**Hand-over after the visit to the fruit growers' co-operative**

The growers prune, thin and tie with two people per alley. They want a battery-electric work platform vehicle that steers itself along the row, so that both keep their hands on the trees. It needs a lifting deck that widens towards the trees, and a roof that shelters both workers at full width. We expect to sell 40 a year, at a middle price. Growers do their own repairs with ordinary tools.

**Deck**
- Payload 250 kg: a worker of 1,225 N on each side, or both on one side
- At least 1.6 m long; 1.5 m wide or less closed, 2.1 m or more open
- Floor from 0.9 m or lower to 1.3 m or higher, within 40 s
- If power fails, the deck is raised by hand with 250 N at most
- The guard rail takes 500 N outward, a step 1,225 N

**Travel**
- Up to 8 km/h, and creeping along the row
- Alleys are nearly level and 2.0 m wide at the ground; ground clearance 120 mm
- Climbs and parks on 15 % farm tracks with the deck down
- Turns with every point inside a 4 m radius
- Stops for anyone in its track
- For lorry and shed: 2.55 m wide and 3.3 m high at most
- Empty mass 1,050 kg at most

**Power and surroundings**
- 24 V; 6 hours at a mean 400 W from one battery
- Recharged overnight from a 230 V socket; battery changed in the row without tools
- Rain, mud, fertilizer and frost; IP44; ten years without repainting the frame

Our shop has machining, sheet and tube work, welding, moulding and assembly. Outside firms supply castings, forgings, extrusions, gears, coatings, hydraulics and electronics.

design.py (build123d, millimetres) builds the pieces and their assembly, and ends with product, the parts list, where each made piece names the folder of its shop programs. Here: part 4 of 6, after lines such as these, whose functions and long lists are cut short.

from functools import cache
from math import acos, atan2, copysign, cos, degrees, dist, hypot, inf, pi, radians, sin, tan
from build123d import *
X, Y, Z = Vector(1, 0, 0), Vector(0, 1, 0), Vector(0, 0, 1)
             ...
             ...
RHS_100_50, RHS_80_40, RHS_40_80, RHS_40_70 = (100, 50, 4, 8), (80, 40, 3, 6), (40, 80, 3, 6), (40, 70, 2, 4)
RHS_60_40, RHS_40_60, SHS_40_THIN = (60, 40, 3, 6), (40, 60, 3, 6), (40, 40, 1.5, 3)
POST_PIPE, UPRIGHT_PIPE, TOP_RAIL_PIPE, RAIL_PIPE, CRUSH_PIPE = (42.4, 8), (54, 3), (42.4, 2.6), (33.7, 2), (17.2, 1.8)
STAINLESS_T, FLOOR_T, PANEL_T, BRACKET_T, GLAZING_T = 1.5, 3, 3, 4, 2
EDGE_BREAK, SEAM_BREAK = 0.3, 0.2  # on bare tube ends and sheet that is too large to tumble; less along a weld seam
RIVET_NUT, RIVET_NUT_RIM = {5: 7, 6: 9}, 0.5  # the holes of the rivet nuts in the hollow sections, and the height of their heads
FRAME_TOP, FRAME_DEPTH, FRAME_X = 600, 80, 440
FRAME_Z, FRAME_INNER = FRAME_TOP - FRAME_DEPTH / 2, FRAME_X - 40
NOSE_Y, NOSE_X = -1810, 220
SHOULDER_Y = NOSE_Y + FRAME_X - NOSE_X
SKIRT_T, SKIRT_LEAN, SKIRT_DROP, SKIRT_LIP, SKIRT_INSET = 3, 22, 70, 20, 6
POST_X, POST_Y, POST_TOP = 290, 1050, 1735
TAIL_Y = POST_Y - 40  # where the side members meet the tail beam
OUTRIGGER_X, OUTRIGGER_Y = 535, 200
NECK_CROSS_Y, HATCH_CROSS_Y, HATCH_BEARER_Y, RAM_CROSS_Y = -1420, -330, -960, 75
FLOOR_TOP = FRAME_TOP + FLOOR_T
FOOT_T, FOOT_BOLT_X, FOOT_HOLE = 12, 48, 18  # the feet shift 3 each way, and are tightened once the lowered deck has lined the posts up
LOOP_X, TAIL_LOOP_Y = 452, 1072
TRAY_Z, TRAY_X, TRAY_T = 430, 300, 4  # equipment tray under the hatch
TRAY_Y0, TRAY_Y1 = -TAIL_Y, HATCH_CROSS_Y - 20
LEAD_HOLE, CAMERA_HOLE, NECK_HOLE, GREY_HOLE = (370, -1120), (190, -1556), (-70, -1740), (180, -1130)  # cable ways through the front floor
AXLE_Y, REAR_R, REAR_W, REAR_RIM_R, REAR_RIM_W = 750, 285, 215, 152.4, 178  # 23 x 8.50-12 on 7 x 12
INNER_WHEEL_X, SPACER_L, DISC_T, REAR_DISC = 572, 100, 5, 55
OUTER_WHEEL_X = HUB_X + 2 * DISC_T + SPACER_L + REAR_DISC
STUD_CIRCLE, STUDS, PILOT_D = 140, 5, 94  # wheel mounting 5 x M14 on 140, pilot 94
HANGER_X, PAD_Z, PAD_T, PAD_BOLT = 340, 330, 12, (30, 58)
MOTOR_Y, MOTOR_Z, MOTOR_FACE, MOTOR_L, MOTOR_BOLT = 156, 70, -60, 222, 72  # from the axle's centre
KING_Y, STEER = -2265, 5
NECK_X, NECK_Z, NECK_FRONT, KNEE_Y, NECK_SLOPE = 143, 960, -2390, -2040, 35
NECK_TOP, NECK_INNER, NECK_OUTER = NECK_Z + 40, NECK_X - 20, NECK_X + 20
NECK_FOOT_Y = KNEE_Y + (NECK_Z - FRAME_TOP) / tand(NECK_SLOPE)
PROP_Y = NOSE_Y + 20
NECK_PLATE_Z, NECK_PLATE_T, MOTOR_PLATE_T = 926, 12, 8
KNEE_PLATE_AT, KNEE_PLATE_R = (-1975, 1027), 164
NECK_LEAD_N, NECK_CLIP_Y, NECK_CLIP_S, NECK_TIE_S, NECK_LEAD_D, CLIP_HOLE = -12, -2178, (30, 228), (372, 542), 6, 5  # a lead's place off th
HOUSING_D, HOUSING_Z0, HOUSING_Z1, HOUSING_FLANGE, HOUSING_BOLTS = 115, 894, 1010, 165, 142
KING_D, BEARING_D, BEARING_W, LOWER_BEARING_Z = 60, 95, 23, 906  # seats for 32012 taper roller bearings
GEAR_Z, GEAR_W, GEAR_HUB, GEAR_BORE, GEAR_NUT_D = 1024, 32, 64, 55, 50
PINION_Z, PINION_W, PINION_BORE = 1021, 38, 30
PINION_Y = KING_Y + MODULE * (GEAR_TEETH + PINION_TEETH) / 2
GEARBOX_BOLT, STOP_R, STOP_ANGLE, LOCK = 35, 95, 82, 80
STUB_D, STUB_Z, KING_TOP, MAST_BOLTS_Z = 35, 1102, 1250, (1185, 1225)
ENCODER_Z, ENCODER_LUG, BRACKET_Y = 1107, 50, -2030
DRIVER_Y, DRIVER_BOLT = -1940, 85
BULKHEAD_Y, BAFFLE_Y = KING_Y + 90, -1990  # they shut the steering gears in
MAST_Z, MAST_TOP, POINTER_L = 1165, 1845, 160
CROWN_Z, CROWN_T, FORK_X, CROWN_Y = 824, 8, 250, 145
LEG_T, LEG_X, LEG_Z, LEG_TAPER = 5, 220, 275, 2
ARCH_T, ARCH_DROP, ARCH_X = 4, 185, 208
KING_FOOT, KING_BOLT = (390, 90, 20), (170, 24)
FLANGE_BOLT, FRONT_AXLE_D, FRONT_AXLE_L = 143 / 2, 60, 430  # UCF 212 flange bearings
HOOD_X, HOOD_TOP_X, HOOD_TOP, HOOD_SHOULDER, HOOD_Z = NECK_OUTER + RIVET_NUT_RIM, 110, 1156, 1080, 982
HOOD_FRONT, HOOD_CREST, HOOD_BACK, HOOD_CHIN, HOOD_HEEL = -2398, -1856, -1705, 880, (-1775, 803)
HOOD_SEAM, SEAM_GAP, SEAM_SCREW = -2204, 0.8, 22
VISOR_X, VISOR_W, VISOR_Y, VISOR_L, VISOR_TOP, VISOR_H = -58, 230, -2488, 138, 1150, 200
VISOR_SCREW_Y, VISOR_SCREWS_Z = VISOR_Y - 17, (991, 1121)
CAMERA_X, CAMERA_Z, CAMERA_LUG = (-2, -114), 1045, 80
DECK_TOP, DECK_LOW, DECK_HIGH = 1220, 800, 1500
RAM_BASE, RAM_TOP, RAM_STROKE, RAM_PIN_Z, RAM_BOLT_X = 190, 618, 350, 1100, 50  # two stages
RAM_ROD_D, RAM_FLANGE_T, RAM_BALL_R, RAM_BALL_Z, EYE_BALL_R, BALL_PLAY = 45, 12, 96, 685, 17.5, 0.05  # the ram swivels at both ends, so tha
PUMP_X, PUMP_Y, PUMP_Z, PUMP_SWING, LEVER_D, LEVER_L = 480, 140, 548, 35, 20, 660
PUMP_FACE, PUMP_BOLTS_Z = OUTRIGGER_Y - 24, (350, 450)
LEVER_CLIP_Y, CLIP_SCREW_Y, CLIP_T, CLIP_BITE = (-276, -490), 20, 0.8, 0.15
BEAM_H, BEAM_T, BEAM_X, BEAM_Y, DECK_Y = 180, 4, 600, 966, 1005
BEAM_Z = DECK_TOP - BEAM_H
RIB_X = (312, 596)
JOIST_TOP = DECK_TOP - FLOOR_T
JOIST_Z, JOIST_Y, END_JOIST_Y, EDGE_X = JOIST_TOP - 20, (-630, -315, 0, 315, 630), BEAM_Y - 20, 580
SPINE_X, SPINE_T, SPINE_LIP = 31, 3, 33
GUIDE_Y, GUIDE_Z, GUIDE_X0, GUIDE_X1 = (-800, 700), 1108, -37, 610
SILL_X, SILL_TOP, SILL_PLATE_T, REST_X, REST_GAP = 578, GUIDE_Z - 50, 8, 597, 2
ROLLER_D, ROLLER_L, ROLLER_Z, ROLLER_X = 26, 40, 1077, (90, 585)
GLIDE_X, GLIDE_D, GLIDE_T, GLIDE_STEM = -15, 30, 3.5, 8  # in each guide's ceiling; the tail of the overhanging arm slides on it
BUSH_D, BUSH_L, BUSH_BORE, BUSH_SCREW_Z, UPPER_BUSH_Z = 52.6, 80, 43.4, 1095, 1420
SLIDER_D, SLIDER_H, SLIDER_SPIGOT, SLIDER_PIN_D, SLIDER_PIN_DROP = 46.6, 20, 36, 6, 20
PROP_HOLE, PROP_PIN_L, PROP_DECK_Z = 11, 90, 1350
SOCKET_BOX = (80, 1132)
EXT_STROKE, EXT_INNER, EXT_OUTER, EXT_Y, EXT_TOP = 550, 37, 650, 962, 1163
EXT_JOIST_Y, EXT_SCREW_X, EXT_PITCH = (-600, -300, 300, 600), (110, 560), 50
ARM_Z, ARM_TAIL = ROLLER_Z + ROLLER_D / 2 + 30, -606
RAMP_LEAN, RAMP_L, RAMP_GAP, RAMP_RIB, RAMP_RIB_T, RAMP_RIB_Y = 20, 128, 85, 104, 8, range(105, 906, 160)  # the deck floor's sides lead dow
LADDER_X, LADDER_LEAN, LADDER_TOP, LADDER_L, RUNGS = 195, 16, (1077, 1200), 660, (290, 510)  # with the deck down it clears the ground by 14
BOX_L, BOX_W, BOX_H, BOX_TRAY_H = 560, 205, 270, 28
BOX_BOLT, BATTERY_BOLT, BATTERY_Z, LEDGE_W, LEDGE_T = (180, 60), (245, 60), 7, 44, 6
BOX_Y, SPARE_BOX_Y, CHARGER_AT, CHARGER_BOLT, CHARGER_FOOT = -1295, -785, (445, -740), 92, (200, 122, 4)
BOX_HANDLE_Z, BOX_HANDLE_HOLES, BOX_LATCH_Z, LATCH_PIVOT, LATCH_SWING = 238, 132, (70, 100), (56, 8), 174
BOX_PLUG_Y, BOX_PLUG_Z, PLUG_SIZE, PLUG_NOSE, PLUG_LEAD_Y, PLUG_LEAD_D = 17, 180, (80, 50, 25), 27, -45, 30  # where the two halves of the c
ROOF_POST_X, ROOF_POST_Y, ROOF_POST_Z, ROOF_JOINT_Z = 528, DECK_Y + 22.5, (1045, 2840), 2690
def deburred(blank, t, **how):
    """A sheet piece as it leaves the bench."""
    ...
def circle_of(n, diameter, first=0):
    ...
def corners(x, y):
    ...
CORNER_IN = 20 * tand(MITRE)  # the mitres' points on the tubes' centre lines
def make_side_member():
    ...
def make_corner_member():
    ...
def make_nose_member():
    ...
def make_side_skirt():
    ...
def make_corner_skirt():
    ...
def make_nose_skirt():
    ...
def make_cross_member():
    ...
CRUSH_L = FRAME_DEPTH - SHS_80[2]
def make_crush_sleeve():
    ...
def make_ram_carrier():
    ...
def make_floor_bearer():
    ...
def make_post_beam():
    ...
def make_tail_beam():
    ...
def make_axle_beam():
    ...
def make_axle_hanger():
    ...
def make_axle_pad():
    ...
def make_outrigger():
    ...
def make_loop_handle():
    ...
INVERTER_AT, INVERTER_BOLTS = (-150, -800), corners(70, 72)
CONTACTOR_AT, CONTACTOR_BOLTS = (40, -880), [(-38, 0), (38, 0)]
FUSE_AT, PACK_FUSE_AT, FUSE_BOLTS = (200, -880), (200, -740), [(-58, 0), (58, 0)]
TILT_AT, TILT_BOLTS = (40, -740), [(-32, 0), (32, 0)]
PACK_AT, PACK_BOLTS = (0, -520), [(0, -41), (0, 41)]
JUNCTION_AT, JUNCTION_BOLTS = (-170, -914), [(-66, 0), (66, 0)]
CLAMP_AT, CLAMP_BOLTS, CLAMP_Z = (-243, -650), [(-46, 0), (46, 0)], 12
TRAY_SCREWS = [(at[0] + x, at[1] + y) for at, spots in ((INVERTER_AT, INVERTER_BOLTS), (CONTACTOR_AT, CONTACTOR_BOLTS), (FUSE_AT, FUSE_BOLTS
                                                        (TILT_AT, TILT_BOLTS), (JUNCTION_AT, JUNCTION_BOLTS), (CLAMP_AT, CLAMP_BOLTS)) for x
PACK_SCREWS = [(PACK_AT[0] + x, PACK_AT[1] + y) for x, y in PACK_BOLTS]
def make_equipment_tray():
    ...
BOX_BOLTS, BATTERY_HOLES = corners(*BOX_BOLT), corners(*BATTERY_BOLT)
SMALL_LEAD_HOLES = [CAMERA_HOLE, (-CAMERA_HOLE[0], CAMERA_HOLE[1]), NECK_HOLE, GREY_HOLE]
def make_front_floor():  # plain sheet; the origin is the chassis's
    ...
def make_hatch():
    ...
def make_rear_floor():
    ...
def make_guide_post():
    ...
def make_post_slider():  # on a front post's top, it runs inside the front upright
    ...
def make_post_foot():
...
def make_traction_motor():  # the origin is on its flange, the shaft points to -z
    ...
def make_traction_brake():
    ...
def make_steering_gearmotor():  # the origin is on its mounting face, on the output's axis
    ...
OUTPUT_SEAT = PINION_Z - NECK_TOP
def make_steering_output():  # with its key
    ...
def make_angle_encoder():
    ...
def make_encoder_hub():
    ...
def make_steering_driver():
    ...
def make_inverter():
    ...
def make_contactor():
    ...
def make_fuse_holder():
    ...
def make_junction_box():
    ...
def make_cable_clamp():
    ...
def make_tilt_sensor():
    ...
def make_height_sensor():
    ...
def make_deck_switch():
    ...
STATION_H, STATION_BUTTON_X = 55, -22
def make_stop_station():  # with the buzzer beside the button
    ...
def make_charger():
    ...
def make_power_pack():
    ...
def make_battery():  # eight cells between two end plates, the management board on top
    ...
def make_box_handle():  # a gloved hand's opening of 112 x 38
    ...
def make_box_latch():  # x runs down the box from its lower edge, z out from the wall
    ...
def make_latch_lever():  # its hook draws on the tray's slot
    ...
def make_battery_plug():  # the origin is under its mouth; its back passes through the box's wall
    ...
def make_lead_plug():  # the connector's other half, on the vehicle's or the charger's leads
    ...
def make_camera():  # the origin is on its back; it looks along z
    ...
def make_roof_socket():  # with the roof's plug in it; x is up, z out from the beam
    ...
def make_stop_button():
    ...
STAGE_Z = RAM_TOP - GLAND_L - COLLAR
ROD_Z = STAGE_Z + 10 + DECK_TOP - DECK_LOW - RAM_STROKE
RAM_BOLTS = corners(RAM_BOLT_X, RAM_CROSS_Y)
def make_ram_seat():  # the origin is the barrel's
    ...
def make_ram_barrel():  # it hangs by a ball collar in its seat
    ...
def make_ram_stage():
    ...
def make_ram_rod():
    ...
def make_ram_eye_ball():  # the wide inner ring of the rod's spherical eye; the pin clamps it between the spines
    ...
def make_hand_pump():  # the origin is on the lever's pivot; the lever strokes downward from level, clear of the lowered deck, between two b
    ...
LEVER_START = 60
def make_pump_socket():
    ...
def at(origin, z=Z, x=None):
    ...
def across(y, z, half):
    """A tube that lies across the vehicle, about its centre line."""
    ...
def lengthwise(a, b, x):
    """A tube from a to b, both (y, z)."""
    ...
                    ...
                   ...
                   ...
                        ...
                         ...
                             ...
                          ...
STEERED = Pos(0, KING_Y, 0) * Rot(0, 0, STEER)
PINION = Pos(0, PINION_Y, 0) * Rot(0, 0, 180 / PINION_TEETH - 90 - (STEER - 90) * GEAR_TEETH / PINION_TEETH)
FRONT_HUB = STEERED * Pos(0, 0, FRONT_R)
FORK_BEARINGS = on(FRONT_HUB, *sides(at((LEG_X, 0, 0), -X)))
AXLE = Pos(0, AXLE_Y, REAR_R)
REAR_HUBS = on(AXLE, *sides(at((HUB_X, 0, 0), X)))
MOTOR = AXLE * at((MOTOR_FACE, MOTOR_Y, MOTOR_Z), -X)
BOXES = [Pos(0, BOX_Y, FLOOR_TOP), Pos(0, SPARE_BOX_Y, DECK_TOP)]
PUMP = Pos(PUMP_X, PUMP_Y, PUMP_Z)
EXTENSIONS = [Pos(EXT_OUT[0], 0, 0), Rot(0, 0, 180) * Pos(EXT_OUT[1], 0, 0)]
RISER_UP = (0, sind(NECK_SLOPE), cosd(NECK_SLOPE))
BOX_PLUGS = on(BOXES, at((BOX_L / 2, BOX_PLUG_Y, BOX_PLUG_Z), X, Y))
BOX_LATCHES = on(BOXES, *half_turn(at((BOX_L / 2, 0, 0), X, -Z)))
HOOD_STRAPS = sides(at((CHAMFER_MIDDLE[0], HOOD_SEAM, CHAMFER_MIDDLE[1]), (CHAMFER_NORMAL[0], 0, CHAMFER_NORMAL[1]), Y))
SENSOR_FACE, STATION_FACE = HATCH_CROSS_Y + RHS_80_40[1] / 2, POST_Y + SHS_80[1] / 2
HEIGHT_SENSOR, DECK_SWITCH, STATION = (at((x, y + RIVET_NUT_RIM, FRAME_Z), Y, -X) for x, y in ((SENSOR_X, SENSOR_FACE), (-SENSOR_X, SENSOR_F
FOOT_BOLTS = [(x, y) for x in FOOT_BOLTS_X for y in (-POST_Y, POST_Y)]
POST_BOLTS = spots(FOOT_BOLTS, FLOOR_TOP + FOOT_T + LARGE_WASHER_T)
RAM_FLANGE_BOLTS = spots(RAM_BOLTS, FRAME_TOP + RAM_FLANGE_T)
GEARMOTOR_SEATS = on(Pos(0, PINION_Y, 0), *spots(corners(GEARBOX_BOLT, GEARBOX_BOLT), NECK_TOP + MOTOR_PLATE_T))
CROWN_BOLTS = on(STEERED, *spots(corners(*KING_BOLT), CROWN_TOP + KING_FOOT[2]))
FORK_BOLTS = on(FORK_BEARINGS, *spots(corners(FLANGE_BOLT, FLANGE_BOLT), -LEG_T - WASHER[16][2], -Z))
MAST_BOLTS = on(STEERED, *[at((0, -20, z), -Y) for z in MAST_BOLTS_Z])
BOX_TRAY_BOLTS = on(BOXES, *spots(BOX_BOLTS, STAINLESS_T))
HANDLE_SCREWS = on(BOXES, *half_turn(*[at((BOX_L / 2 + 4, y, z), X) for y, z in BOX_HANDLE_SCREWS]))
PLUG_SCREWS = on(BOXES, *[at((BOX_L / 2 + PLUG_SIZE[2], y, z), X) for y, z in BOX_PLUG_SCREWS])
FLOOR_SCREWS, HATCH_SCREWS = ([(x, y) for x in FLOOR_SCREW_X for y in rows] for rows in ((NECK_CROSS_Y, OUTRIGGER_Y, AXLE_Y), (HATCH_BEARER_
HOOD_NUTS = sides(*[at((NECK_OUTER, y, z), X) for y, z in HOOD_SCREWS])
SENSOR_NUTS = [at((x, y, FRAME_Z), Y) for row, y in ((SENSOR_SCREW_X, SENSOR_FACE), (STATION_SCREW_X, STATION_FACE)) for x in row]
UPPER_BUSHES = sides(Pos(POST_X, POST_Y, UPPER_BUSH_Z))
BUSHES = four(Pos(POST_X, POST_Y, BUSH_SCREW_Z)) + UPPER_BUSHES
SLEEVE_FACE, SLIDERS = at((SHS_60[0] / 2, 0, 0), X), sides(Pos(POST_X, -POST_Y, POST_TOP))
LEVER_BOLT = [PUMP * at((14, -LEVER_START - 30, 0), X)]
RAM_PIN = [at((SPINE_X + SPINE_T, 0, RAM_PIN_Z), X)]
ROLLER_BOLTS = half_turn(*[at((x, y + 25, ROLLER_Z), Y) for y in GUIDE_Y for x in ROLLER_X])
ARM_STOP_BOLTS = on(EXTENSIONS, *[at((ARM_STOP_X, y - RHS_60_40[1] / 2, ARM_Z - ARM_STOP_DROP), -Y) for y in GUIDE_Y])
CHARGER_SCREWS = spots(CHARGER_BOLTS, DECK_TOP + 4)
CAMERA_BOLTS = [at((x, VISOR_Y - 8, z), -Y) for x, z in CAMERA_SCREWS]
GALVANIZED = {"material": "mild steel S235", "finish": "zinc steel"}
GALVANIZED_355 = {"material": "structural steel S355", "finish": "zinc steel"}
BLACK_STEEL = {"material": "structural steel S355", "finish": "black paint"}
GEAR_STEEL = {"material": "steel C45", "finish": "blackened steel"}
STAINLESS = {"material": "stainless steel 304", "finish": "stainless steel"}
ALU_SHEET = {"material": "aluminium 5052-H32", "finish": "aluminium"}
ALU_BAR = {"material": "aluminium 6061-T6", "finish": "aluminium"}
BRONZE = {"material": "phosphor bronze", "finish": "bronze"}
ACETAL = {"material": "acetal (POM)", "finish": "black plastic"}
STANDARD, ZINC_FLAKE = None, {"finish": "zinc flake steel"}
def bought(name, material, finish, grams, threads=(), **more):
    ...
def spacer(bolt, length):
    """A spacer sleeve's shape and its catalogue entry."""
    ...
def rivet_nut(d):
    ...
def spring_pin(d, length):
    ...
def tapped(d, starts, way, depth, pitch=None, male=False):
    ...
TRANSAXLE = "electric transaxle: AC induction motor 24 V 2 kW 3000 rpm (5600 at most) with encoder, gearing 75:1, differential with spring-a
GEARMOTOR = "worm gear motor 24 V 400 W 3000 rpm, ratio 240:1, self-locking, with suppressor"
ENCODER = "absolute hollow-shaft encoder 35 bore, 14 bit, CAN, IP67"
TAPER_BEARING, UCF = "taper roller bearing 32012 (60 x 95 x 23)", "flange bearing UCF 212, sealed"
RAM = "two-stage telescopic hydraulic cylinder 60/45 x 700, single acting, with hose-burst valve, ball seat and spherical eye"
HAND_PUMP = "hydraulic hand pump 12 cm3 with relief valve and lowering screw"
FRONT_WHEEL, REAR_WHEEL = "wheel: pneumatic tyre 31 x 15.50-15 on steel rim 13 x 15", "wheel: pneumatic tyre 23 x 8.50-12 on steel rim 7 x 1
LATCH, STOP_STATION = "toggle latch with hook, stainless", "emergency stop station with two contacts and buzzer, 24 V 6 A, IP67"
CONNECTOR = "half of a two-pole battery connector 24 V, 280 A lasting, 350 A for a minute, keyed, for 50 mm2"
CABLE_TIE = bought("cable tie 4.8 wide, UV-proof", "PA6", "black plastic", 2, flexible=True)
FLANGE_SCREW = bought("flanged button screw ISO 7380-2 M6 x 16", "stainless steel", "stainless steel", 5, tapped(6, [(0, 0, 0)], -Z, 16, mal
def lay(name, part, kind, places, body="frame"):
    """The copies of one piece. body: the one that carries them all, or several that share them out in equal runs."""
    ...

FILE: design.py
def cable(d, finish, *runs):
    """Each run is a body's name and the points of the cable that this body carries."""
    stations = [(body, Vector(p)) for body, *points in runs for p in points]
    legs = [(b - a).normalized() for (_, a), (_, b) in zip(stations, stations[1:])]
    ways = [(before + after).normalized() for before, after in zip(legs[:1] + legs, legs + legs[-1:])]
    return {"d": d, "finish": finish, "through": [[body, [round(v, 1) for v in p], [round(v, 3) for v in way]] for (body, p), way in zip(stations, ways)]}


def coil(a, b, radius, pitch):
    """The points of a coiled lead from a to b."""
    axis, steps = Plane(a, z_dir=Vector(b) - Vector(a)), 4 * round(dist(a, b) / pitch)
    return [axis.from_local_coords((radius * cosd(90 * k), radius * sind(90 * k), dist(a, b) * k / steps)) for k in range(steps + 1)]


def within(place, *points):
    return [(place * Pos(*p)).position for p in points]


SIDE_NAMES, CORNER_NAMES = ("left", "right"), ("left rear", "left front", "right rear", "right front")
WHEELS, EXTS, RAILS, WING_BODIES = ([f"{side} {what}" for side in SIDE_NAMES] for what in ("wheel", "extension", "rail", "wing"))
RAIL_PINS, WING_PINS = ([f"{name} {what} pin" for name in CORNER_NAMES] for what in ("rail", "wing"))
RAIL_ARMS, EXT_PINS, SERVICE_PINS, PIN_PULL = [f"{name} rail arm" for name in CORNER_NAMES], [f"{name} pin" for name in EXTS], [f"{side} service pin" for side in SIDE_NAMES], 60
BOX_CARRIERS, BOTH_BOXES = ("frame", "deck"), ("battery box", "spare box")
LEAD_PLUGS, LATCHES = [f"{box} plug" for box in BOTH_BOXES], [f"{box} {side} latch" for box in BOTH_BOXES for side in SIDE_NAMES]

if __name__ == "__main__":
    assembly = Compound(children=[
        # Chassis
        *lay("Side member", make_side_member(), GALVANIZED_355, sides(at((FRAME_X - 20, SHOULDER_Y + CORNER_IN, FRAME_Z), Y, X))),  # Side member
        *lay("Corner member", make_corner_member(), GALVANIZED_355, [at((NOSE_X - CORNER_IN, NOSE_Y + 20, FRAME_Z), X + Y, X - Y), at((20 - FRAME_X, SHOULDER_Y + CORNER_IN, FRAME_Z), X - Y, -X - Y)]),  # Corner member
        *lay("Nose member", make_nose_member(), GALVANIZED_355, [at((CORNER_IN - NOSE_X, NOSE_Y + 20, FRAME_Z), X, -Y)]),  # Nose member
        *lay("Side skirt", deburred(make_side_skirt(), SKIRT_T), GALVANIZED, sides(Pos(FRAME_X, (TAIL_Y + SHOULDER_Y) / 2, FRAME_TOP - FRAME_DEPTH))),  # Side skirt
        *lay("Corner skirt", deburred(make_corner_skirt(), SKIRT_T), GALVANIZED, sides(at(((FRAME_X + NOSE_X) / 2, (NOSE_Y + SHOULDER_Y) / 2, FRAME_TOP - FRAME_DEPTH), Z, X - Y))),  # Corner skirt
        *lay("Nose skirt", deburred(make_nose_skirt(), SKIRT_T), GALVANIZED, [at((0, NOSE_Y, FRAME_TOP - FRAME_DEPTH), Z, -Y)]),  # Nose skirt
        *lay("Cross member", make_cross_member(), GALVANIZED_355, [across(y, FRAME_Z, FRAME_INNER) for y in (NECK_CROSS_Y, HATCH_CROSS_Y)]),  # Cross member
        *lay("Ram carrier", make_ram_carrier(), GALVANIZED_355, ends(across(RAM_CROSS_Y, FRAME_Z, FRAME_INNER))),  # Ram carrier
        *lay("Floor bearer", make_floor_bearer(), GALVANIZED, [across(y, FRAME_TOP - 20, FRAME_INNER) for y in (HATCH_BEARER_Y, OUTRIGGER_Y)]),  # Floor bearer
        *lay("Post beam", make_post_beam(), GALVANIZED_355, [across(-POST_Y, FRAME_Z, FRAME_INNER)]),  # Post beam
        *lay("Tail beam", make_tail_beam(), GALVANIZED_355, [across(POST_Y, FRAME_Z, OUTRIGGER_X)]),  # Tail beam
        *lay("Axle beam", make_axle_beam(), GALVANIZED_355, [across(AXLE_Y, FRAME_Z, FRAME_INNER)]),  # Axle beam
        *lay("Crush sleeve", make_crush_sleeve(), GALVANIZED_355, spots([*FOOT_BOLTS, *RAM_BOLTS], FRAME_TOP - CRUSH_L)),  # Crush sleeve
        *lay("Axle hanger", make_axle_hanger(), GALVANIZED_355, sides(Pos(HANGER_X, AXLE_Y, PAD_Z + PAD_T))),  # Axle hanger
        *lay("Axle pad", make_axle_pad(), GALVANIZED_355, sides(Pos(HANGER_X, AXLE_Y, PAD_Z))),  # Axle pad
        *lay("Outrigger", make_outrigger(), GALVANIZED, sides(at((FRAME_X, OUTRIGGER_Y, FRAME_TOP - 20), X))),  # Outrigger
        *lay("Loop handle", make_loop_handle(), GALVANIZED, sides(*[Pos(LOOP_X, y, FRAME_TOP) for y in (OUTRIGGER_Y, TAIL_LOOP_Y)])),  # Loop handle
        *lay("Equipment tray", deburred(make_equipment_tray(), TRAY_T), GALVANIZED, [Pos(0, (TRAY_Y0 + TRAY_Y1) / 2, TRAY_Z)]),  # Equipment tray
        *lay("Pump bracket", deburred(make_pump_bracket(), BRACKET_T), GALVANIZED, [Pos(FRAME_X, PUMP_FACE + 4, 0)]),  # Pump bracket
        *lay("Front floor", deburred(make_front_floor(), FLOOR_T), ALU_SHEET, [Pos(0, 0, FRAME_TOP)]),  # Front floor
        *lay("Hatch", deburred(make_hatch(), FLOOR_T), ALU_SHEET, [Pos(0, 0, FRAME_TOP)]),  # Hatch
        *lay("Rear floor", deburred(make_rear_floor(), FLOOR_T), ALU_SHEET, [Pos(0, 0, FRAME_TOP)]),  # Rear floor
        *lay("Floor nut", *rivet_nut(6), spots(FLOOR_SCREWS + HATCH_SCREWS, FRAME_TOP)),  # Floor nut
        *lay("Floor screw, thread lock", make_flange_screw(), FLANGE_SCREW, spots(FLOOR_SCREWS, FLOOR_TOP)),  # Floor screw, thread lock
        *lay("Hatch screw, thread lock", make_flange_screw(), FLANGE_SCREW, spots(HATCH_SCREWS, FLOOR_TOP)),  # Hatch screw, thread lock
        *lay("Floor grommet", make_grommet(40, FLOOR_T, 32), bought("grommet 40 x 32, EPDM", "rubber EPDM", "black rubber", 8), sides(Pos(*LEAD_HOLE, FRAME_TOP))),  # Floor grommet
        *lay("Neck grommet", make_grommet(20, FLOOR_T, 14), bought("grommet 20 x 14, EPDM", "rubber EPDM", "black rubber", 3), spots(SMALL_LEAD_HOLES, FRAME_TOP)),  # Neck grommet
        *lay("Post foot", make_post_foot(), GALVANIZED_355, four(Pos(POST_X, POST_Y, FLOOR_TOP))),  # Post foot
        *lay("Guide post", make_guide_post(), GALVANIZED_355, four(Pos(POST_X, POST_Y, FLOOR_TOP + 4))),  # Guide post
        *lay("Post plug", make_pipe_plug(*POST_PIPE), bought("ribbed tube plug 42.4 x 8", "LDPE", "black plastic", 10), sides(Pos(POST_X, POST_Y, POST_TOP))),  # Post plug
        *lay("Post slider", make_post_slider(), ACETAL, SLIDERS),  # Post slider
        *lay("Slider pin", *spring_pin(SLIDER_PIN_D, 40), on(SLIDERS, at((0, 0, -SLIDER_PIN_DROP), Y))),  # Slider pin
        *lay("Post washer", make_large_washer(), bought("heavy washer DIN 6340 M12, hardened", "steel", "zinc flake steel", 32), spots(FOOT_BOLTS, FLOOR_TOP + FOOT_T)),  # Post washer
        *lay("Post bolt", make_hex_bolt(12, 120), STANDARD, POST_BOLTS),  # Post bolt
        *lay("Post nut", make_lock_nut(12), STANDARD, behind(POST_BOLTS, LARGE_WASHER_T + FOOT_T + FLOOR_T + FRAME_DEPTH)),  # Post nut
        *lay("Service pin", make_lock_pin(10, PROP_PIN_L, 22), bought("ball lock pin 10 x 90 overall", "stainless steel", "stainless steel", 70), sides(at((POST_X, STATION_FACE, FRAME_Z), Y)), SERVICE_PINS),  # Service pin
        # Neck
        *lay("Neck sill", make_neck_sill(), GALVANIZED_355, sides(at((NECK_X, NOSE_Y + 40, FRAME_Z), Y))),  # Neck sill
        *lay("Neck riser", make_neck_riser(), GALVANIZED_355, sides(lengthwise((KNEE_Y, NECK_Z), (NECK_FOOT_Y, FRAME_TOP), NECK_X))),  # Neck riser
        *lay("Neck arm", make_neck_arm(), GALVANIZED_355, sides(at((NECK_X, NECK_FRONT, NECK_Z), Y))),  # Neck arm
        *lay("Neck front", make_neck_front(), GALVANIZED_355, [across(NECK_FRONT + 20, NECK_Z, NECK_INNER)]),  # Neck front
        *lay("Neck prop", make_neck_prop(), GALVANIZED_355, sides(at((NECK_X, PROP_Y, FRAME_TOP), Z, Y))),  # Neck prop
        *lay("Neck gusset", deburred(make_neck_gusset(), BRACKET_T), GALVANIZED, sides(at((NECK_OUTER + 2, NECK_FOOT_Y, FRAME_TOP), Z, Y))),  # Neck gusset
        *lay("Knee plate", make_knee_plate(), GALVANIZED, sides(at((NECK_INNER - BRACKET_T / 2, *KNEE_PLATE_AT), Z, Y))),  # Knee plate
        *lay("Neck plate", make_neck_plate(), GALVANIZED_355, [Pos(0, KING_Y, NECK_PLATE_Z)]),  # Neck plate
        *lay("Neck bulkhead", make_neck_bulkhead(), GALVANIZED, [Pos(0, BULKHEAD_Y + BRACKET_T / 2, NECK_PLATE_Z)]),  # Neck bulkhead
        *lay("Steering stop", make_steering_stop(), GALVANIZED_355, sides(Pos(NECK_INNER - 40, KING_Y + STOP_R * cosd(STOP_ANGLE) - 8 - NECK_PLATE_T / 2, NECK_PLATE_Z + NECK_PLATE_T))),  # Steering stop
        *lay("Motor plate", deburred(make_motor_plate(), MOTOR_PLATE_T), GALVANIZED_355, [Pos(0, PINION_Y, NECK_TOP)]),  # Motor plate
        *lay("Lead clip", make_lead_clip(), bought("push-in clip for a 6 lead, hole 5", "PA6", "black plastic", 1), sides(at((NECK_OUTER, NECK_CLIP_Y, NECK_Z + NECK_LEAD_N), X), *[at((NECK_OUTER, *on_riser(s, NECK_LEAD_N)), X, RISER_UP) for s in NECK_CLIP_S])),  # Lead clip
        *lay("Neck tie", make_neck_tie(), CABLE_TIE, sides(*[at((NECK_X, *on_riser(s, 0)), RISER_UP, X) for s in NECK_TIE_S])),  # Neck tie
        # Steering
        *lay("Kingpin housing", make_kingpin_housing(), BLACK_STEEL, [Pos(0, KING_Y, HOUSING_Z0)]),  # Kingpin housing
        *lay("Housing bolt, thread lock", make_hex_bolt(10, 25), STANDARD, on(Pos(0, KING_Y, 0), *spots(circle_of(4, HOUSING_BOLTS, 45), HOUSING_Z0 + 20, -Z))),  # Housing bolt, thread lock
        *lay("Kingpin bearing cup", make_bearing_cup(), bought(TAPER_BEARING, "bearing steel 100Cr6", "steel", 180), [Pos(0, KING_Y, LOWER_BEARING_Z), at((0, KING_Y, HOUSING_Z1), -Z)]),  # Kingpin bearing cup
        *lay("Kingpin bearing cone", make_bearing_cone(), bought(TAPER_BEARING, "bearing steel 100Cr6", "steel", 410), [Pos(0, KING_Y, LOWER_BEARING_Z), at((0, KING_Y, HOUSING_Z1), -Z)], "fork"),  # Kingpin bearing cone
        *lay("Kingpin seal", make_lip_seal(), bought("radial lip seal 70 x 95 x 10, NBR", "rubber NBR", "black rubber", 55), [Pos(0, KING_Y, HOUSING_Z0 + 1.5)]),  # Kingpin seal
        *lay("Kingpin", make_kingpin(), BLACK_STEEL, [STEERED * Pos(0, 0, CROWN_TOP)], "fork"),  # Kingpin
        *lay("Kingpin foot", deburred(make_kingpin_foot(), KING_FOOT[2]), BLACK_STEEL, [STEERED * Pos(0, 0, CROWN_TOP)], "fork"),  # Kingpin foot
        *lay("Bearing nut, thread lock", make_shaft_nut(KING_D, 80, 11), bought("shaft nut KM12, M60 x 2", "steel", "steel", 175, tapped(KING_D, [(0, 0, 0)], Z, 11, 2)), [Pos(0, KING_Y, HOUSING_Z1)], "fork"),  # Bearing nut, thread lock
        *lay("Gear key", make_gear_key(), bought("parallel key DIN 6885 A 16 x 10 x 56", "steel", "steel", 66), [STEERED * at((GEAR_BORE / 2 - KEY_SINK, 0, KEY_Z), X)], "fork"),  # Gear key
        *lay("Steering gear", make_steering_gear(), GEAR_STEEL, [STEERED * Pos(0, 0, GEAR_Z)], "fork"),  # Steering gear
        *lay("Gear nut, thread lock", make_shaft_nut(GEAR_NUT_D, 70, 11), bought("shaft nut KM10, M50 x 1.5", "steel", "steel", 160, tapped(GEAR_NUT_D, [(0, 0, 0)], Z, 11, 1.5)), [Pos(0, KING_Y, GEAR_Z + GEAR_HUB)], "fork"),  # Gear nut, thread lock
        *lay("Lock stop screw, thread lock", make_cap_screw(10, 20), STANDARD, [STEERED * at((0, STOP_R, GEAR_Z), -Z)], "fork"),  # Lock stop screw, thread lock
        *lay("Steering gearmotor", make_steering_gearmotor(), bought(GEARMOTOR, "aluminium", "black paint", 8800, tapped(8, [(x, y, 0) for x, y in corners(GEARBOX_BOLT, GEARBOX_BOLT)], -Z, 20)), [Pos(0, PINION_Y, NECK_TOP)]),  # Steering gearmotor
        *lay("Steering output", make_steering_output(), bought(GEARMOTOR, "steel", "steel", 700, tapped(8, [(0, 0, OUTPUT_SEAT + PINION_W - 1)], -Z, 21)), [PINION * Pos(0, 0, NECK_TOP)], "pinion"),  # Steering output
        *lay("Gearmotor washer", make_washer(8), STANDARD, GEARMOTOR_SEATS),  # Gearmotor washer
        *lay("Gearmotor screw, thread lock", make_cap_screw(8, 25), STANDARD, on(GEARMOTOR_SEATS, Pos(0, 0, WASHER[8][2]))),  # Gearmotor screw, thread lock
        *lay("Steering pinion", make_steering_pinion(), GEAR_STEEL, [PINION * Pos(0, 0, PINION_Z)], "pinion"),  # Steering pinion
        *lay("Pinion washer", make_end_washer(), bought("shaft end washer 40 x 9 x 4", "steel", "zinc steel", 37), [PINION * Pos(0, 0, PINION_Z + PINION_W)], "pinion"),  # Pinion washer
        *lay("Pinion screw, thread lock", make_cap_screw(8, 20), STANDARD, [PINION * Pos(0, 0, PINION_Z + PINION_W + 4)], "pinion"),  # Pinion screw, thread lock
        *lay("Encoder bracket", deburred(make_encoder_bracket(), PANEL_T), GALVANIZED, [Pos(0, KING_Y, NECK_TOP + MOTOR_PLATE_T)]),  # Encoder bracket
        *lay("Bracket screw, thread lock", make_cap_screw(6, 12), STANDARD, spots(BRACKET_SCREWS, NECK_TOP + MOTOR_PLATE_T + 3)),  # Bracket screw, thread lock
        *lay("Steering encoder", make_angle_encoder(), bought(ENCODER, "aluminium", "black paint", 380), [Pos(0, KING_Y, ENCODER_Z)]),  # Steering encoder
        *lay("Encoder hub", make_encoder_hub(), bought(ENCODER, "stainless steel", "stainless steel", 200, tapped(5, [(26, 0, 36)], -X, 8.5)), [STEERED * Pos(0, 0, ENCODER_Z)], "fork"),  # Encoder hub
        *lay("Encoder set screw, thread lock", make_set_screw(5, 8), STANDARD, [STEERED * at((STUB_D / 2 + 8, 0, ENCODER_Z + 36), X)], "fork"),  # Encoder set screw, thread lock
        *lay("Encoder screw, thread lock", make_cap_screw(3, 8), STANDARD, spots([(-ENCODER_LUG, KING_Y), (ENCODER_LUG, KING_Y)], ENCODER_Z + 4)),  # Encoder screw, thread lock
        *lay("Steering driver", make_steering_driver(), bought("DC motor driver 24 V 40 A, CAN, IP65", "aluminium", "black paint", 600), [Pos(0, DRIVER_Y, NECK_TOP + MOTOR_PLATE_T)]),  # Steering driver
        *lay("Driver screw, thread lock", make_cap_screw(6, 12), STANDARD, spots(DRIVER_SCREWS, NECK_TOP + MOTOR_PLATE_T + 4)),  # Driver screw, thread lock
        *lay("Mast", make_mast(), STAINLESS, [STEERED * Pos(0, 0, MAST_Z)], "fork"),  # Mast
        *lay("Mast cap", make_mast_cap(), STAINLESS, [STEERED * Pos(0, 0, MAST_TOP)], "fork"),  # Mast cap
        *lay("Pointer", make_pointer(), STAINLESS, [STEERED * at((0, 18, MAST_TOP + STAINLESS_T + 10), -Y)], "fork"),  # Pointer
        *lay("Pointer tip", make_pointer_tip(), bought("end cap for 20 x 20 tube", "LDPE", "black plastic", 5), [STEERED * at((0, 18 - POINTER_L, MAST_TOP + STAINLESS_T + 10), -Y)], "fork"),  # Pointer tip
        *lay("Mast bolt", make_hex_bolt(8, 55), STANDARD, MAST_BOLTS, "fork"),  # Mast bolt
        *lay("Mast nut", make_lock_nut(8), STANDARD, behind(MAST_BOLTS, 40), "fork"),  # Mast nut
        # Hood and row camera
        *lay("Hood", deburred(make_hood(), STAINLESS_T), STAINLESS, [Pos(0, KING_Y, HOOD_TOP)]),  # Hood
        *lay("Hood tail", deburred(make_hood_tail(), STAINLESS_T, seam=HOOD_SHOULDER - HOOD_TOP), STAINLESS, [Pos(0, KING_Y, HOOD_TOP)]),  # Hood tail
        *lay("Hood strap", make_hood_strap(), STAINLESS, HOOD_STRAPS),  # Hood strap
        *lay("Hood front", deburred(make_hood_front(), PANEL_T), STAINLESS, [Pos(0, HOOD_FRONT - PANEL_T / 2, HOOD_TOP)]),  # Hood front
        *lay("Hood baffle", deburred(make_hood_baffle(), STAINLESS_T), STAINLESS, [Pos(0, BAFFLE_Y, HOOD_TOP)]),  # Hood baffle
        *lay("Hood back", deburred(make_hood_back(), STAINLESS_T, seam=HOOD_Z - HOOD_TOP), STAINLESS, [Pos(0, HOOD_CREST, HOOD_TOP)]),  # Hood back
        *lay("Hood facet", deburred(make_hood_facet(), STAINLESS_T, size=SEAM_BREAK), STAINLESS, sides(facet_plane().location * at((0, 0, STAINLESS_T / 2), Y, X))),  # Hood facet
        *lay("Hood nut", *rivet_nut(5), HOOD_NUTS),  # Hood nut
        *lay("Hood screw, thread lock", make_button_screw(5, 12), STANDARD, on(HOOD_NUTS, Pos(0, 0, RIVET_NUT_RIM + STAINLESS_T))),  # Hood screw, thread lock
        *lay("Seam screw, thread lock", make_button_screw(5, 8), STANDARD, on(HOOD_STRAPS, Pos(-SEAM_SCREW, 0, STAINLESS_T))),  # Seam screw, thread lock
        *lay("Camera arm", make_camera_arm(), STAINLESS, [at((VISOR_X, VISOR_Y, CAMERA_Z), Y)]),  # Camera arm
        *lay("Camera plate", make_camera_plate(), STAINLESS, [Pos(VISOR_X, VISOR_Y, VISOR_TOP)]),  # Camera plate
        *lay("Visor", deburred(make_visor(), STAINLESS_T), STAINLESS, [Pos(VISOR_X, VISOR_Y, VISOR_TOP)]),  # Visor
        *lay("Visor screw, thread lock", make_button_screw(5, 8), STANDARD, on(Pos(VISOR_X, 0, 0), *sides(*[at((VISOR_W / 2 + STAINLESS_T, VISOR_SCREW_Y, z), X) for z in VISOR_SCREWS_Z]))),  # Visor screw, thread lock
        *lay("Row camera", make_camera(), bought("3D time-of-flight camera 24 V 5 W, CAN, IP67", "aluminium", "black paint", 1100), [at((CAMERA_X[0], VISOR_Y - 3, CAMERA_Z), -Y)]),  # Row camera
        *lay("Camera illuminator", make_camera(), bought("infrared illuminator 24 V 20 W, IP67", "aluminium", "black paint", 1300), [at((CAMERA_X[1], VISOR_Y - 3, CAMERA_Z), -Y)]),  # Camera illuminator
        *lay("Camera screw", make_cap_screw(5, 16), STANDARD, CAMERA_BOLTS),  # Camera screw
        *lay("Camera nut", make_lock_nut(5), STANDARD, behind(CAMERA_BOLTS, 8)),  # Camera nut
        # Fork and front wheel
        *lay("Fork crown", deburred(make_fork_crown(), CROWN_T), GALVANIZED_355, [STEERED * Pos(0, 0, CROWN_Z)], "fork"),  # Fork crown
        *lay("Fork leg", deburred(make_fork_leg(), LEG_T, seam=0), GALVANIZED, on(STEERED, *half_turn(Pos(LEG_X, 0, CROWN_Z))), "fork"),  # Fork leg
        *lay("Fork arch", deburred(make_fork_arch(), ARCH_T), GALVANIZED, on(STEERED, *half_turn(Pos(0, -LEG_Y, CROWN_Z) * Rot(LEG_TAPER, 0, 0))), "fork"),  # Fork arch
        *lay("Crown bolt", make_hex_bolt(12, 45), STANDARD, CROWN_BOLTS, "fork"),  # Crown bolt
        *lay("Crown nut", make_lock_nut(12), STANDARD, behind(CROWN_BOLTS, KING_FOOT[2] + CROWN_T), "fork"),  # Crown nut
        *lay("Flange bearing", make_flange_bearing(), bought(UCF, "cast iron", "black paint", 2700), FORK_BEARINGS, "fork"),  # Flange bearing
        *lay("Bearing insert", make_bearing_insert(), bought(UCF, "bearing steel 100Cr6", "steel", 1500, tapped(10, [(40, 0, INSERT_SCREW_Z)], -X, 10)), FORK_BEARINGS, "front wheel"),  # Bearing insert
        *lay("Insert set screw, thread lock", make_set_screw(10, 10), STANDARD, on(FORK_BEARINGS, at((FRONT_AXLE_D / 2 + 10, 0, INSERT_SCREW_Z), X)), "front wheel"),  # Insert set screw, thread lock
        *lay("Fork bolt", make_hex_bolt(16, 50), STANDARD, FORK_BOLTS, "fork"),  # Fork bolt
        *lay("Fork washer", make_washer(16), STANDARD, on(FORK_BOLTS, Pos(0, 0, -WASHER[16][2])), "fork"),  # Fork washer
        *lay("Fork nut", make_lock_nut(16), STANDARD, behind(FORK_BOLTS, WASHER[16][2] + LEG_T + 18), "fork"),  # Fork nut
        *lay("Front axle", make_front_axle(), BLACK_STEEL, [FRONT_HUB * at((-FRONT_AXLE_L / 2, 0, 0), X)], "front wheel"),  # Front axle
        *lay("Front hub", make_front_hub(), BLACK_STEEL, [FRONT_HUB * at((-DISC_T / 2 - HUB_T, 0, 0), X)], "front wheel"),  # Front hub
        *lay("Front rim", make_front_rim(), bought(FRONT_WHEEL, "steel", "silver paint", 13000), [FRONT_HUB * at((0, 0, 0), X)], "front wheel"),  # Front rim
        *lay("Front tyre", make_front_tyre(), bought(FRONT_WHEEL, "rubber", "black rubber", 26000), [FRONT_HUB * at((0, 0, 0), -X, -Z)], "front wheel"),  # Front tyre
        *lay("Front wheel bolt, thread lock", make_hex_bolt(14, 20), STANDARD, on(FRONT_HUB * at((0, 0, 0), X), *spots(circle_of(STUDS, STUD_CIRCLE), DISC_T / 2)), "front wheel"),  # Front wheel bolt, thread lock
        # Rear drive
        *lay("Transaxle", make_transaxle(), bought(TRANSAXLE, "cast iron", "black paint", 30000, tapped(8, [(MOTOR_FACE, y, z) for y, z in MOTOR_SCREWS], X, 18)), [AXLE]),  # Transaxle
        *lay("Half shaft", make_half_shaft(), bought(TRANSAXLE, "steel", "blackened steel", 7000, tapped(14, [(x, y, 0) for x, y in circle_of(STUDS, STUD_CIRCLE)], -Z, 18)), REAR_HUBS, WHEELS),  # Half shaft
        *lay("Axle bolt, thread lock", make_hex_bolt(12, 30), STANDARD, on(AXLE, *spots(AXLE_BOLTS, AXLE_PAD_Z - 18, -Z))),  # Axle bolt, thread lock
        *lay("Traction motor", make_traction_motor(), bought(TRANSAXLE, "aluminium", "black paint", 16000, tapped(5, [(x, y, MOTOR_L) for x, y in BRAKE_SCREWS], -Z, 14)), [MOTOR]),  # Traction motor
        *lay("Motor screw, thread lock", make_cap_screw(8, 25), STANDARD, on(MOTOR, *spots(corners(MOTOR_BOLT, MOTOR_BOLT), 12))),  # Motor screw, thread lock
        *lay("Traction brake", make_traction_brake(), bought("spring-applied brake 24 V 25 W 8 N m with hand release, IP65", "steel", "black paint", 1700), [MOTOR * Pos(0, 0, MOTOR_L)]),  # Traction brake
        *lay("Brake screw, thread lock", make_cap_screw(5, 55), STANDARD, on(MOTOR, *spots(BRAKE_SCREWS, MOTOR_L + BRAKE_L))),  # Brake screw, thread lock
        *lay("Rear rim", make_rear_rim(), bought(REAR_WHEEL, "steel", "silver paint", 5500), on(AXLE, *sides(at((INNER_WHEEL_X, 0, 0), X), at((OUTER_WHEEL_X, 0, 0), -X))), WHEELS),  # Rear rim
        *lay("Rear tyre", make_rear_tyre(), bought(REAR_WHEEL, "rubber", "black rubber", 8500), [AXLE * at((side * x, 0, 0), -X, -Z) for side in (1, -1) for x in (INNER_WHEEL_X, OUTER_WHEEL_X)], WHEELS),  # Rear tyre
        *lay("Wheel spacer", make_wheel_spacer(), ALU_BAR, on(REAR_HUBS, Pos(0, 0, DISC_T)), WHEELS),  # Wheel spacer
        *lay("Rear wheel bolt", make_hex_bolt(14, 130), STANDARD, on(REAR_HUBS, *spots(circle_of(STUDS, STUD_CIRCLE), SPACER_L + 2 * DISC_T)), WHEELS),  # Rear wheel bolt
        # Under the hatch
        *lay("Inverter", make_inverter(), bought("AC motor controller 24 V 250 A with precharge, contactor driver and enable input, CAN, booted studs, IP65", "aluminium", "black plastic", 2000), [Pos(*INVERTER_AT, TRAY_Z + TRAY_T)]),  # Inverter
        *lay("Main contactor", make_contactor(), bought("sealed contactor 24 V 250 A lasting, with coil suppressor and booted studs, IP67", "PA6", "black plastic", 650), [Pos(*CONTACTOR_AT, TRAY_Z + TRAY_T)]),  # Main contactor
        *lay("Main fuse", make_fuse_holder(), bought("fuse 200 A in a sealed holder with booted studs, IP67", "PA6", "black plastic", 200), [Pos(*FUSE_AT, TRAY_Z + TRAY_T)]),  # Main fuse
        *lay("Pack fuse", make_fuse_holder(), bought("fuse 80 A in a sealed holder with booted studs, IP67", "PA6", "black plastic", 200), [Pos(*PACK_FUSE_AT, TRAY_Z + TRAY_T)]),  # Pack fuse
        *lay("Tilt sensor", make_tilt_sensor(), bought("two-axis tilt sensor 24 V, CAN, IP67", "aluminium", "black paint", 150), [Pos(*TILT_AT, TRAY_Z + TRAY_T)]),  # Tilt sensor
        *lay("Junction box", make_junction_box(), bought("fuse and junction box 24 V: 10 A console, 10 A auxiliaries, 40 A steering, IP65", "PA6", "black plastic", 300), [Pos(*JUNCTION_AT, TRAY_Z + TRAY_T)]),  # Junction box
        *lay("Cable clamp", make_cable_clamp(), bought("split cable clamp for five leads", "PA6", "black plastic", 35), [Pos(*CLAMP_AT, TRAY_Z + TRAY_T)]),  # Cable clamp
        *lay("Inverter screw", make_cap_screw(6, 20), STANDARD, spots(TRAY_SCREWS[:4], TRAY_Z + TRAY_T + 8)),  # Inverter screw
        *lay("Tray screw", make_cap_screw(6, 16), STANDARD, spots(TRAY_SCREWS[4:], TRAY_Z + TRAY_T + 4)),  # Tray screw
        *lay("Tray nut", make_lock_nut(6), STANDARD, spots(TRAY_SCREWS, TRAY_Z, -Z)),  # Tray nut
        *lay("Power pack", make_power_pack(), bought("hydraulic power pack 24 V 800 W, 3 l/min at 80 bar, with start relay, relief and lowering valve", "aluminium", "black paint", 11000, tapped(10, [(x, y, 0) for x, y in PACK_BOLTS], Z, 20)), [Pos(*PACK_AT, TRAY_Z + TRAY_T)]),  # Power pack
        *lay("Power pack bolt, thread lock", make_hex_bolt(10, 20), STANDARD, spots(PACK_SCREWS, TRAY_Z, -Z)),  # Power pack bolt, thread lock
        *lay("Height sensor", make_height_sensor(), bought("ultrasonic distance sensor 24 V, 25 to 1000, CAN, IP67", "PBT-GF30", "black plastic", 180), [HEIGHT_SENSOR]),  # Height sensor
        *lay("Deck switch", make_deck_switch(), bought("inductive safety switch 24 V, range 10, IP67", "PBT-GF30", "black plastic", 200), [DECK_SWITCH]),  # Deck switch
        *lay("Stop station", make_stop_station(), bought(STOP_STATION, "PBT-GF30", "yellow plastic", 260), [STATION]),  # Stop station

        *lay("Station button", make_stop_button(), bought(STOP_STATION, "PA6", "red plastic", 80), [STATION * Pos(STATION_BUTTON_X, 0, STATION_H)]),  # Station button
        *lay("Unit nut", *rivet_nut(6), SENSOR_NUTS),  # Unit nut
        *lay("Unit screw, thread lock", make_cap_screw(6, 16), STANDARD, on(SENSOR_NUTS, Pos(0, 0, RIVET_NUT_RIM + 4))),  # Unit screw, thread lock
        # Lift
        *lay("Ram seat", make_ram_seat(), bought(RAM, "steel", "black paint", 1700), [Pos(0, 0, RAM_BASE)]),  # Ram seat
        *lay("Ram barrel", make_ram_barrel(), bought(RAM, "steel", "black paint", 8500), [Pos(0, 0, RAM_BASE)]),  # Ram barrel
        *lay("Ram stage", make_ram_stage(), bought(RAM, "steel", "dark grey paint", 3500), [Pos(0, 0, STAGE_Z)], "ram stage"),  # Ram stage
        *lay("Ram rod", make_ram_rod(), bought(RAM, "steel", "chrome", 6200), [Pos(0, 0, ROD_Z)], "deck"),  # Ram rod
        *lay("Ram eye ball", make_ram_eye_ball(), bought(RAM, "steel", "steel", 160), [at((0, 0, RAM_PIN_Z), X)], "deck"),  # Ram eye ball
        *lay("Ram bolt", make_hex_bolt(10, 110), STANDARD, RAM_FLANGE_BOLTS),  # Ram bolt
        *lay("Ram nut", make_lock_nut(10), STANDARD, behind(RAM_FLANGE_BOLTS, RAM_FLANGE_T + FRAME_DEPTH)),  # Ram nut
        *lay("Ram pin", make_hex_bolt(20, 100), STANDARD, RAM_PIN, "deck"),  # Ram pin
        *lay("Ram pin nut", make_lock_nut(20), STANDARD, behind(RAM_PIN, 2 * (SPINE_X + SPINE_T)), "deck"),  # Ram pin nut
        *lay("Hand pump", make_hand_pump(), bought(HAND_PUMP, "cast iron", "black paint", 2800, tapped(8, [(0, PUMP_FACE - PUMP_Y, z - PUMP_Z) for z in PUMP_BOLTS_Z], -Y, 16)), [PUMP]),  # Hand pump
        *lay("Pump socket", make_pump_socket(), bought(HAND_PUMP, "steel", "black paint", 550), [PUMP], "pump lever"),  # Pump socket
        *lay("Pump bolt, thread lock", make_hex_bolt(8, 16), STANDARD, [at((PUMP_X, PUMP_FACE + 4, z), Y) for z in PUMP_BOLTS_Z]),  # Pump bolt, thread lock
        *lay("Pump lever", make_pump_lever(), GALVANIZED_355, [PUMP * at((0, -LEVER_START, 0), -Y)], "pump lever"),  # Pump lever
        *lay("Lever grip", make_lever_grip(), bought("push-on grip for 20 bar", "rubber EPDM", "light grey plastic", 20), [PUMP * at((0, -LEVER_START - LEVER_L, 0), -Y)], "pump lever"),  # Lever grip
        *lay("Lever bolt", make_hex_bolt(6, 40), STANDARD, LEVER_BOLT, "pump lever"),  # Lever bolt
        *lay("Lever nut", make_lock_nut(6), STANDARD, behind(LEVER_BOLT, 28), "pump lever"),  # Lever nut
        *lay("Lever clip", make_lever_clip(), bought("spring clip for a 20 bar, with foot", "spring steel", "zinc steel", 12, flexible=True), [Pos(PUMP_X, y, PUMP_Z) for y in LEVER_CLIP_Y]),  # Lever clip
        *lay("Clip screw, thread lock", make_button_screw(5, 8), STANDARD, [at((FRAME_X + CLIP_T, y + side * CLIP_SCREW_Y, FRAME_Z), X) for y in LEVER_CLIP_Y for side in (1, -1)]),  # Clip screw, thread lock
        # The battery on the chassis, and the spare on the deck
        *lay("Box tray", deburred(make_box_tray(), STAINLESS_T), STAINLESS, BOXES, BOX_CARRIERS),  # Box tray
        *lay("Battery", make_battery(), bought("LiFePO4 battery 24 V 125 Ah, 200 A lasting, 350 A for a minute, 8 cells, with protection board and thermistors", "aluminium", "blue plastic", 25000), on(BOXES, Pos(0, 0, BATTERY_Z)), BOTH_BOXES),  # Battery
        *lay("Battery bolt, thread lock", make_hex_bolt(6, 12), STANDARD, on(BOXES, *spots(BATTERY_HOLES, BATTERY_Z, -Z)), BOTH_BOXES),  # Battery bolt, thread lock
        *lay("Box tray screw", make_button_screw(6, 16), STANDARD, BOX_TRAY_BOLTS, BOX_CARRIERS),  # Box tray screw
        *lay("Box tray nut", make_lock_nut(6), STANDARD, behind(BOX_TRAY_BOLTS, STAINLESS_T + FLOOR_T), BOX_CARRIERS),  # Box tray nut
        *lay("Box ledge", make_box_ledge(), STAINLESS, on(BOXES, *half_turn(Pos(0, 0, BATTERY_Z + 4))), BOTH_BOXES),  # Box ledge
        *lay("Box plug wall", deburred(make_box_plug_wall(), STAINLESS_T), STAINLESS, BOXES, BOTH_BOXES),  # Box plug wall
        *lay("Box wall", deburred(make_box_wall(), STAINLESS_T), STAINLESS, on(BOXES, Rot(0, 0, 180)), BOTH_BOXES),  # Box wall
        *lay("Box lid", deburred(make_box_lid(), STAINLESS_T), STAINLESS, on(BOXES, Pos(0, 0, BOX_H - STAINLESS_T)), BOTH_BOXES),  # Box lid
        *lay("Lid screw", make_tapping_screw(13), STANDARD, on(BOXES, *half_turn(*[at((BOX_L / 2 + STAINLESS_T, y, z), X) for y, z in LID_SCREWS])), BOTH_BOXES),  # Lid screw
        *lay("Box handle", make_box_handle(), bought("bridge handle, holes 132", "PA6", "black plastic", 70), on(BOXES, *half_turn(at((BOX_L / 2, 0, BOX_HANDLE_Z), X, Y))), BOTH_BOXES),  # Box handle
        *lay("Box latch", make_box_latch(), bought(LATCH, "stainless steel", "stainless steel", 22), BOX_LATCHES, BOTH_BOXES),  # Box latch
        *lay("Latch lever", make_latch_lever(), bought(LATCH, "stainless steel", "stainless steel", 30), BOX_LATCHES, LATCHES),  # Latch lever
        *lay("Handle screw", make_cap_screw(5, 14), STANDARD, HANDLE_SCREWS, BOTH_BOXES),  # Handle screw
        *lay("Handle nut", make_lock_nut(5), STANDARD, behind(HANDLE_SCREWS, 4 + STAINLESS_T), BOTH_BOXES),  # Handle nut
        *lay("Latch screw", make_tapping_screw(13), STANDARD, on(BOXES, *half_turn(*[at((BOX_L / 2 + 2, y, z), X) for y, z in BOX_LATCH_SCREWS])), BOTH_BOXES),  # Latch screw
        *lay("Battery plug", make_battery_plug(), bought(CONNECTOR, "PC", "red plastic", 190), BOX_PLUGS, BOTH_BOXES),  # Battery plug
        *lay("Plug screw", make_cap_screw(5, 35), STANDARD, PLUG_SCREWS, BOTH_BOXES),  # Plug screw
        *lay("Plug nut", make_lock_nut(5), STANDARD, behind(PLUG_SCREWS, PLUG_SIZE[2] + STAINLESS_T), BOTH_BOXES),  # Plug nut
        *lay("Lead plug", make_lead_plug(), bought(f"cable {CONNECTOR}", "PC", "grey plastic", 190), BOX_PLUGS, LEAD_PLUGS),  # Lead plug
        *lay("Charger", make_charger(), bought("battery charger 24 V 18 A with fused 230 V inlet, double insulated, IP67", "aluminium", "black paint", 2600), [Pos(*CHARGER_AT, DECK_TOP)], "deck"),  # Charger
        *lay("Charger bolt", make_hex_bolt(6, 20), STANDARD, CHARGER_SCREWS, "deck"),  # Charger bolt
        *lay("Charger nut", make_lock_nut(6), STANDARD, behind(CHARGER_SCREWS, 4 + FLOOR_T), "deck"),  # Charger nut
        # Deck
        *lay("End beam", deburred(make_end_beam(), BEAM_T), GALVANIZED, half_turn(Pos(0, -BEAM_Y, BEAM_Z + BEAM_H / 2)), "deck"),  # End beam
        *lay("Beam rib", make_beam_rib(), GALVANIZED, four(*[at((x, BEAM_Y + BEAM_T, BEAM_Z + BEAM_H / 2), Z, Y) for x in RIB_X]), "deck"),  # Beam rib
        *lay("Spine", deburred(make_spine(), SPINE_T), GALVANIZED, half_turn(Pos(SPINE_X, 0, RAM_PIN_Z)), "deck"),  # Spine
        *lay("Arm guide", make_arm_guide(), GALVANIZED_355, half_turn(*[at((GUIDE_X0, y, GUIDE_Z), X) for y in GUIDE_Y]), "deck"),  # Arm guide
        *lay("Deck sill", make_deck_sill(), GALVANIZED_355, sides(at((SILL_X, SILL_PLATE_T - BEAM_Y, SILL_TOP - RHS_40_60[0] / 2), Y)), "deck"),  # Deck sill
        *lay("Sill plate", make_sill_plate(), GALVANIZED_355, four(Pos(SILL_X, BEAM_Y - SILL_PLATE_T / 2, SILL_TOP)), "deck"),  # Sill plate
        *lay("Joist rest", make_joist_rest(), GALVANIZED_355, sides(*[at((REST_X, y, SILL_TOP), Z, Y) for y in (0, *EXT_JOIST_Y)]), "deck"),  # Joist rest
        *lay("Deck edge", make_deck_edge(), GALVANIZED_355, sides(at((EDGE_X, -BEAM_Y, JOIST_Z), Y)), "deck"),  # Deck edge
        *lay("Ramp rib", make_ramp_rib(), GALVANIZED_355, sides(*[Pos(EDGE_X + 20, side * y, JOIST_TOP) for y in RAMP_RIB_Y for side in (1, -1)]), "deck"),  # Ramp rib
        *lay("Deck joist", make_deck_joist(), GALVANIZED_355, [across(y, JOIST_Z, EDGE_X - 20) for y in JOIST_Y], "deck"),  # Deck joist
        *lay("End joist", make_end_joist(), GALVANIZED_355, half_turn(across(END_JOIST_Y - 20, JOIST_Z, EDGE_X - 20)), "deck"),  # End joist
        *lay("Guide sleeve", make_guide_sleeve(), GALVANIZED_355, sides(Pos(POST_X, -POST_Y, BEAM_Z)), "deck"),  # Guide sleeve
        *lay("Rear guide sleeve", make_rear_guide_sleeve(), GALVANIZED_355, sides(Pos(POST_X, POST_Y, BEAM_Z)), "deck"),  # Rear guide sleeve
        *lay("Sleeve nut", make_plain_nut(10), {"bought": "ISO4032 M10", "finish": "zinc steel"}, on(BUSHES, SLEEVE_FACE), "deck"),  # Sleeve nut
        *lay("Guide bush", make_guide_bush(), ACETAL, on(BUSHES, Pos(0, 0, -BUSH_L / 2)), "deck"),  # Guide bush
        *lay("Upper bush screw, thread lock", make_hex_bolt(10, 16), STANDARD, on(UPPER_BUSHES, SLEEVE_FACE * Pos(0, 0, HEX[10][2])), "deck"),  # Upper bush screw, thread lock
        *lay("Bush screw", make_bush_screw(), {**STAINLESS, "threads": tapped(10, [(0, 0, 0)], Z, BUSH_SCREW_THREAD, male=True)}, four(at((POST_X + BUSH_BORE / 2 + 0.7, POST_Y, BUSH_SCREW_Z), X, -Z)), "deck"),  # Bush screw
        *lay("Bush nut", make_jam_nut(), STANDARD, on(BUSHES[:4], SLEEVE_FACE * Pos(0, 0, HEX[10][2])), "deck"),  # Bush nut
        *lay("Post socket", make_post_socket(), GALVANIZED_355, four(Pos(ROOF_POST_X, ROOF_POST_Y, BEAM_Z)), "deck"),  # Post socket
        *lay("Ladder bracket", make_ladder_bracket(), GALVANIZED, sides(at((LADDER_X + 12.5 + BEAM_T / 2, BEAM_Y + BEAM_T, BEAM_Z + BEAM_H / 2), Z, Y)), "deck"),  # Ladder bracket
        *lay("Ladder stile", make_ladder_stile(), GALVANIZED_355, sides(Pos(LADDER_X, *LADDER_TOP) * Rot(LADDER_LEAN + 180, 0, 0)), "deck"),  # Ladder stile
        *lay("Ladder rung", make_ladder_rung(), GALVANIZED_355, [Pos(0, *LADDER_TOP) * Rot(LADDER_LEAN, 0, 0) * across(0, -s, LADDER_X - 12.5) for s in RUNGS], "deck"),  # Ladder rung
        *lay("Roller", make_roller(), BRONZE, on(ROLLER_BOLTS, Pos(0, 0, -25 - ROLLER_L / 2)), [f"roller {k + 1}" for k in range(8)]),  # Roller
        *lay("Roller bolt", make_shoulder_screw(), bought("shoulder screw ISO 7379 12 x 50, M10", "stainless steel", "stainless steel", 70, tapped(10, [(0, 0, -50)], -Z, 16, male=True)), ROLLER_BOLTS, "deck"),  # Roller bolt
        *lay("Roller nut", make_lock_nut(10), STANDARD, behind(ROLLER_BOLTS, 50), "deck"),  # Roller nut
        *lay("Glide", make_glide(), bought("push-in glide 30, stem 8", "acetal (POM)", "black plastic", 4), half_turn(*[at((GLIDE_X, y, GUIDE_Z + RHS_100_50[0] / 2 - RHS_100_50[2]), -Z) for y in GUIDE_Y]), "deck"),  # Glide
        *lay("Deck floor", make_deck_floor(), ALU_SHEET, [Pos(0, 0, JOIST_TOP)], "deck"),  # Deck floor
        *lay("Deck screw", make_tapping_screw(13), STANDARD, spots(DECK_SCREWS, DECK_TOP), "deck"),  # Deck screw
        *lay("End joist nut", *rivet_nut(6), spots(END_SCREWS, JOIST_TOP), "deck"),  # End joist nut
        *lay("Deck end screw, thread lock", make_flange_screw(), FLANGE_SCREW, spots(END_SCREWS, DECK_TOP), "deck"),  # Deck end screw, thread lock
        *lay("Roof socket", make_roof_socket(), bought("socket with plug 24 V 16 A, IP67", "PA6", "grey plastic", 260), [at((SOCKET_BOX[0], -BEAM_Y - BEAM_T, SOCKET_BOX[1]), -Y)], "deck"),  # Roof socket
        *lay("Socket screw, thread lock", make_cap_screw(4, 8), STANDARD, [at((x, -BEAM_Y - BEAM_T - 4, z), -Y) for x, z in SOCKET_SCREWS], "deck"),  # Socket screw, thread lock
        # Extensions
        *lay("Extension edge", make_extension_edge(), GALVANIZED_355, on(EXTENSIONS, at((EXT_OUTER - 20, 20 - EXT_Y, EXT_TOP - 35), Y, X)), EXTS),  # Extension edge
        *lay("Extension end", make_extension_end(), GALVANIZED_355, on(EXTENSIONS, *ends(at((EXT_INNER, EXT_Y - 20, EXT_TOP - 35), X, Y))), EXTS),  # Extension end
        *lay("Extension joist", make_extension_joist(), GALVANIZED_355, on(EXTENSIONS, *[at((EXT_INNER, y, EXT_TOP - 20), X) for y in EXT_JOIST_Y]), EXTS),  # Extension joist
        *lay("Pin joist", make_pin_joist(), GALVANIZED_355, on(EXTENSIONS, at((EXT_INNER, 0, EXT_TOP - 20), X)), EXTS),  # Pin joist
        *lay("Extension arm", make_extension_arm(), GALVANIZED_355, on(EXTENSIONS, *[at((ARM_TAIL, y, ARM_Z), X) for y in GUIDE_Y]), EXTS),  # Extension arm
        *lay("Extension handle", make_loop_handle(), {**GALVANIZED, "folder": "loop_handle"}, on(EXTENSIONS, at((EXT_OUTER - 14, 0, EXT_TOP), Z, Y)), EXTS),  # Extension handle
        *lay("Extension floor", make_extension_floor(), ALU_SHEET, on(EXTENSIONS, Pos(0, 0, EXT_TOP)), EXTS),  # Extension floor
        *lay("Extension screw", make_tapping_screw(13), STANDARD, on(EXTENSIONS, *spots(EXT_SCREWS, EXT_TOP + FLOOR_T)), EXTS),  # Extension screw
        *lay("Arm stop sleeve", *spacer(8, 40), ARM_STOP_BOLTS, EXTS),  # Arm stop sleeve
        *lay("Arm stop bolt", make_hex_bolt(8, 55), STANDARD, ARM_STOP_BOLTS, EXTS),  # Arm stop bolt
        *lay("Arm stop nut", make_lock_nut(8), STANDARD, behind(ARM_STOP_BOLTS, RHS_60_40[1]), EXTS),  # Arm stop nut
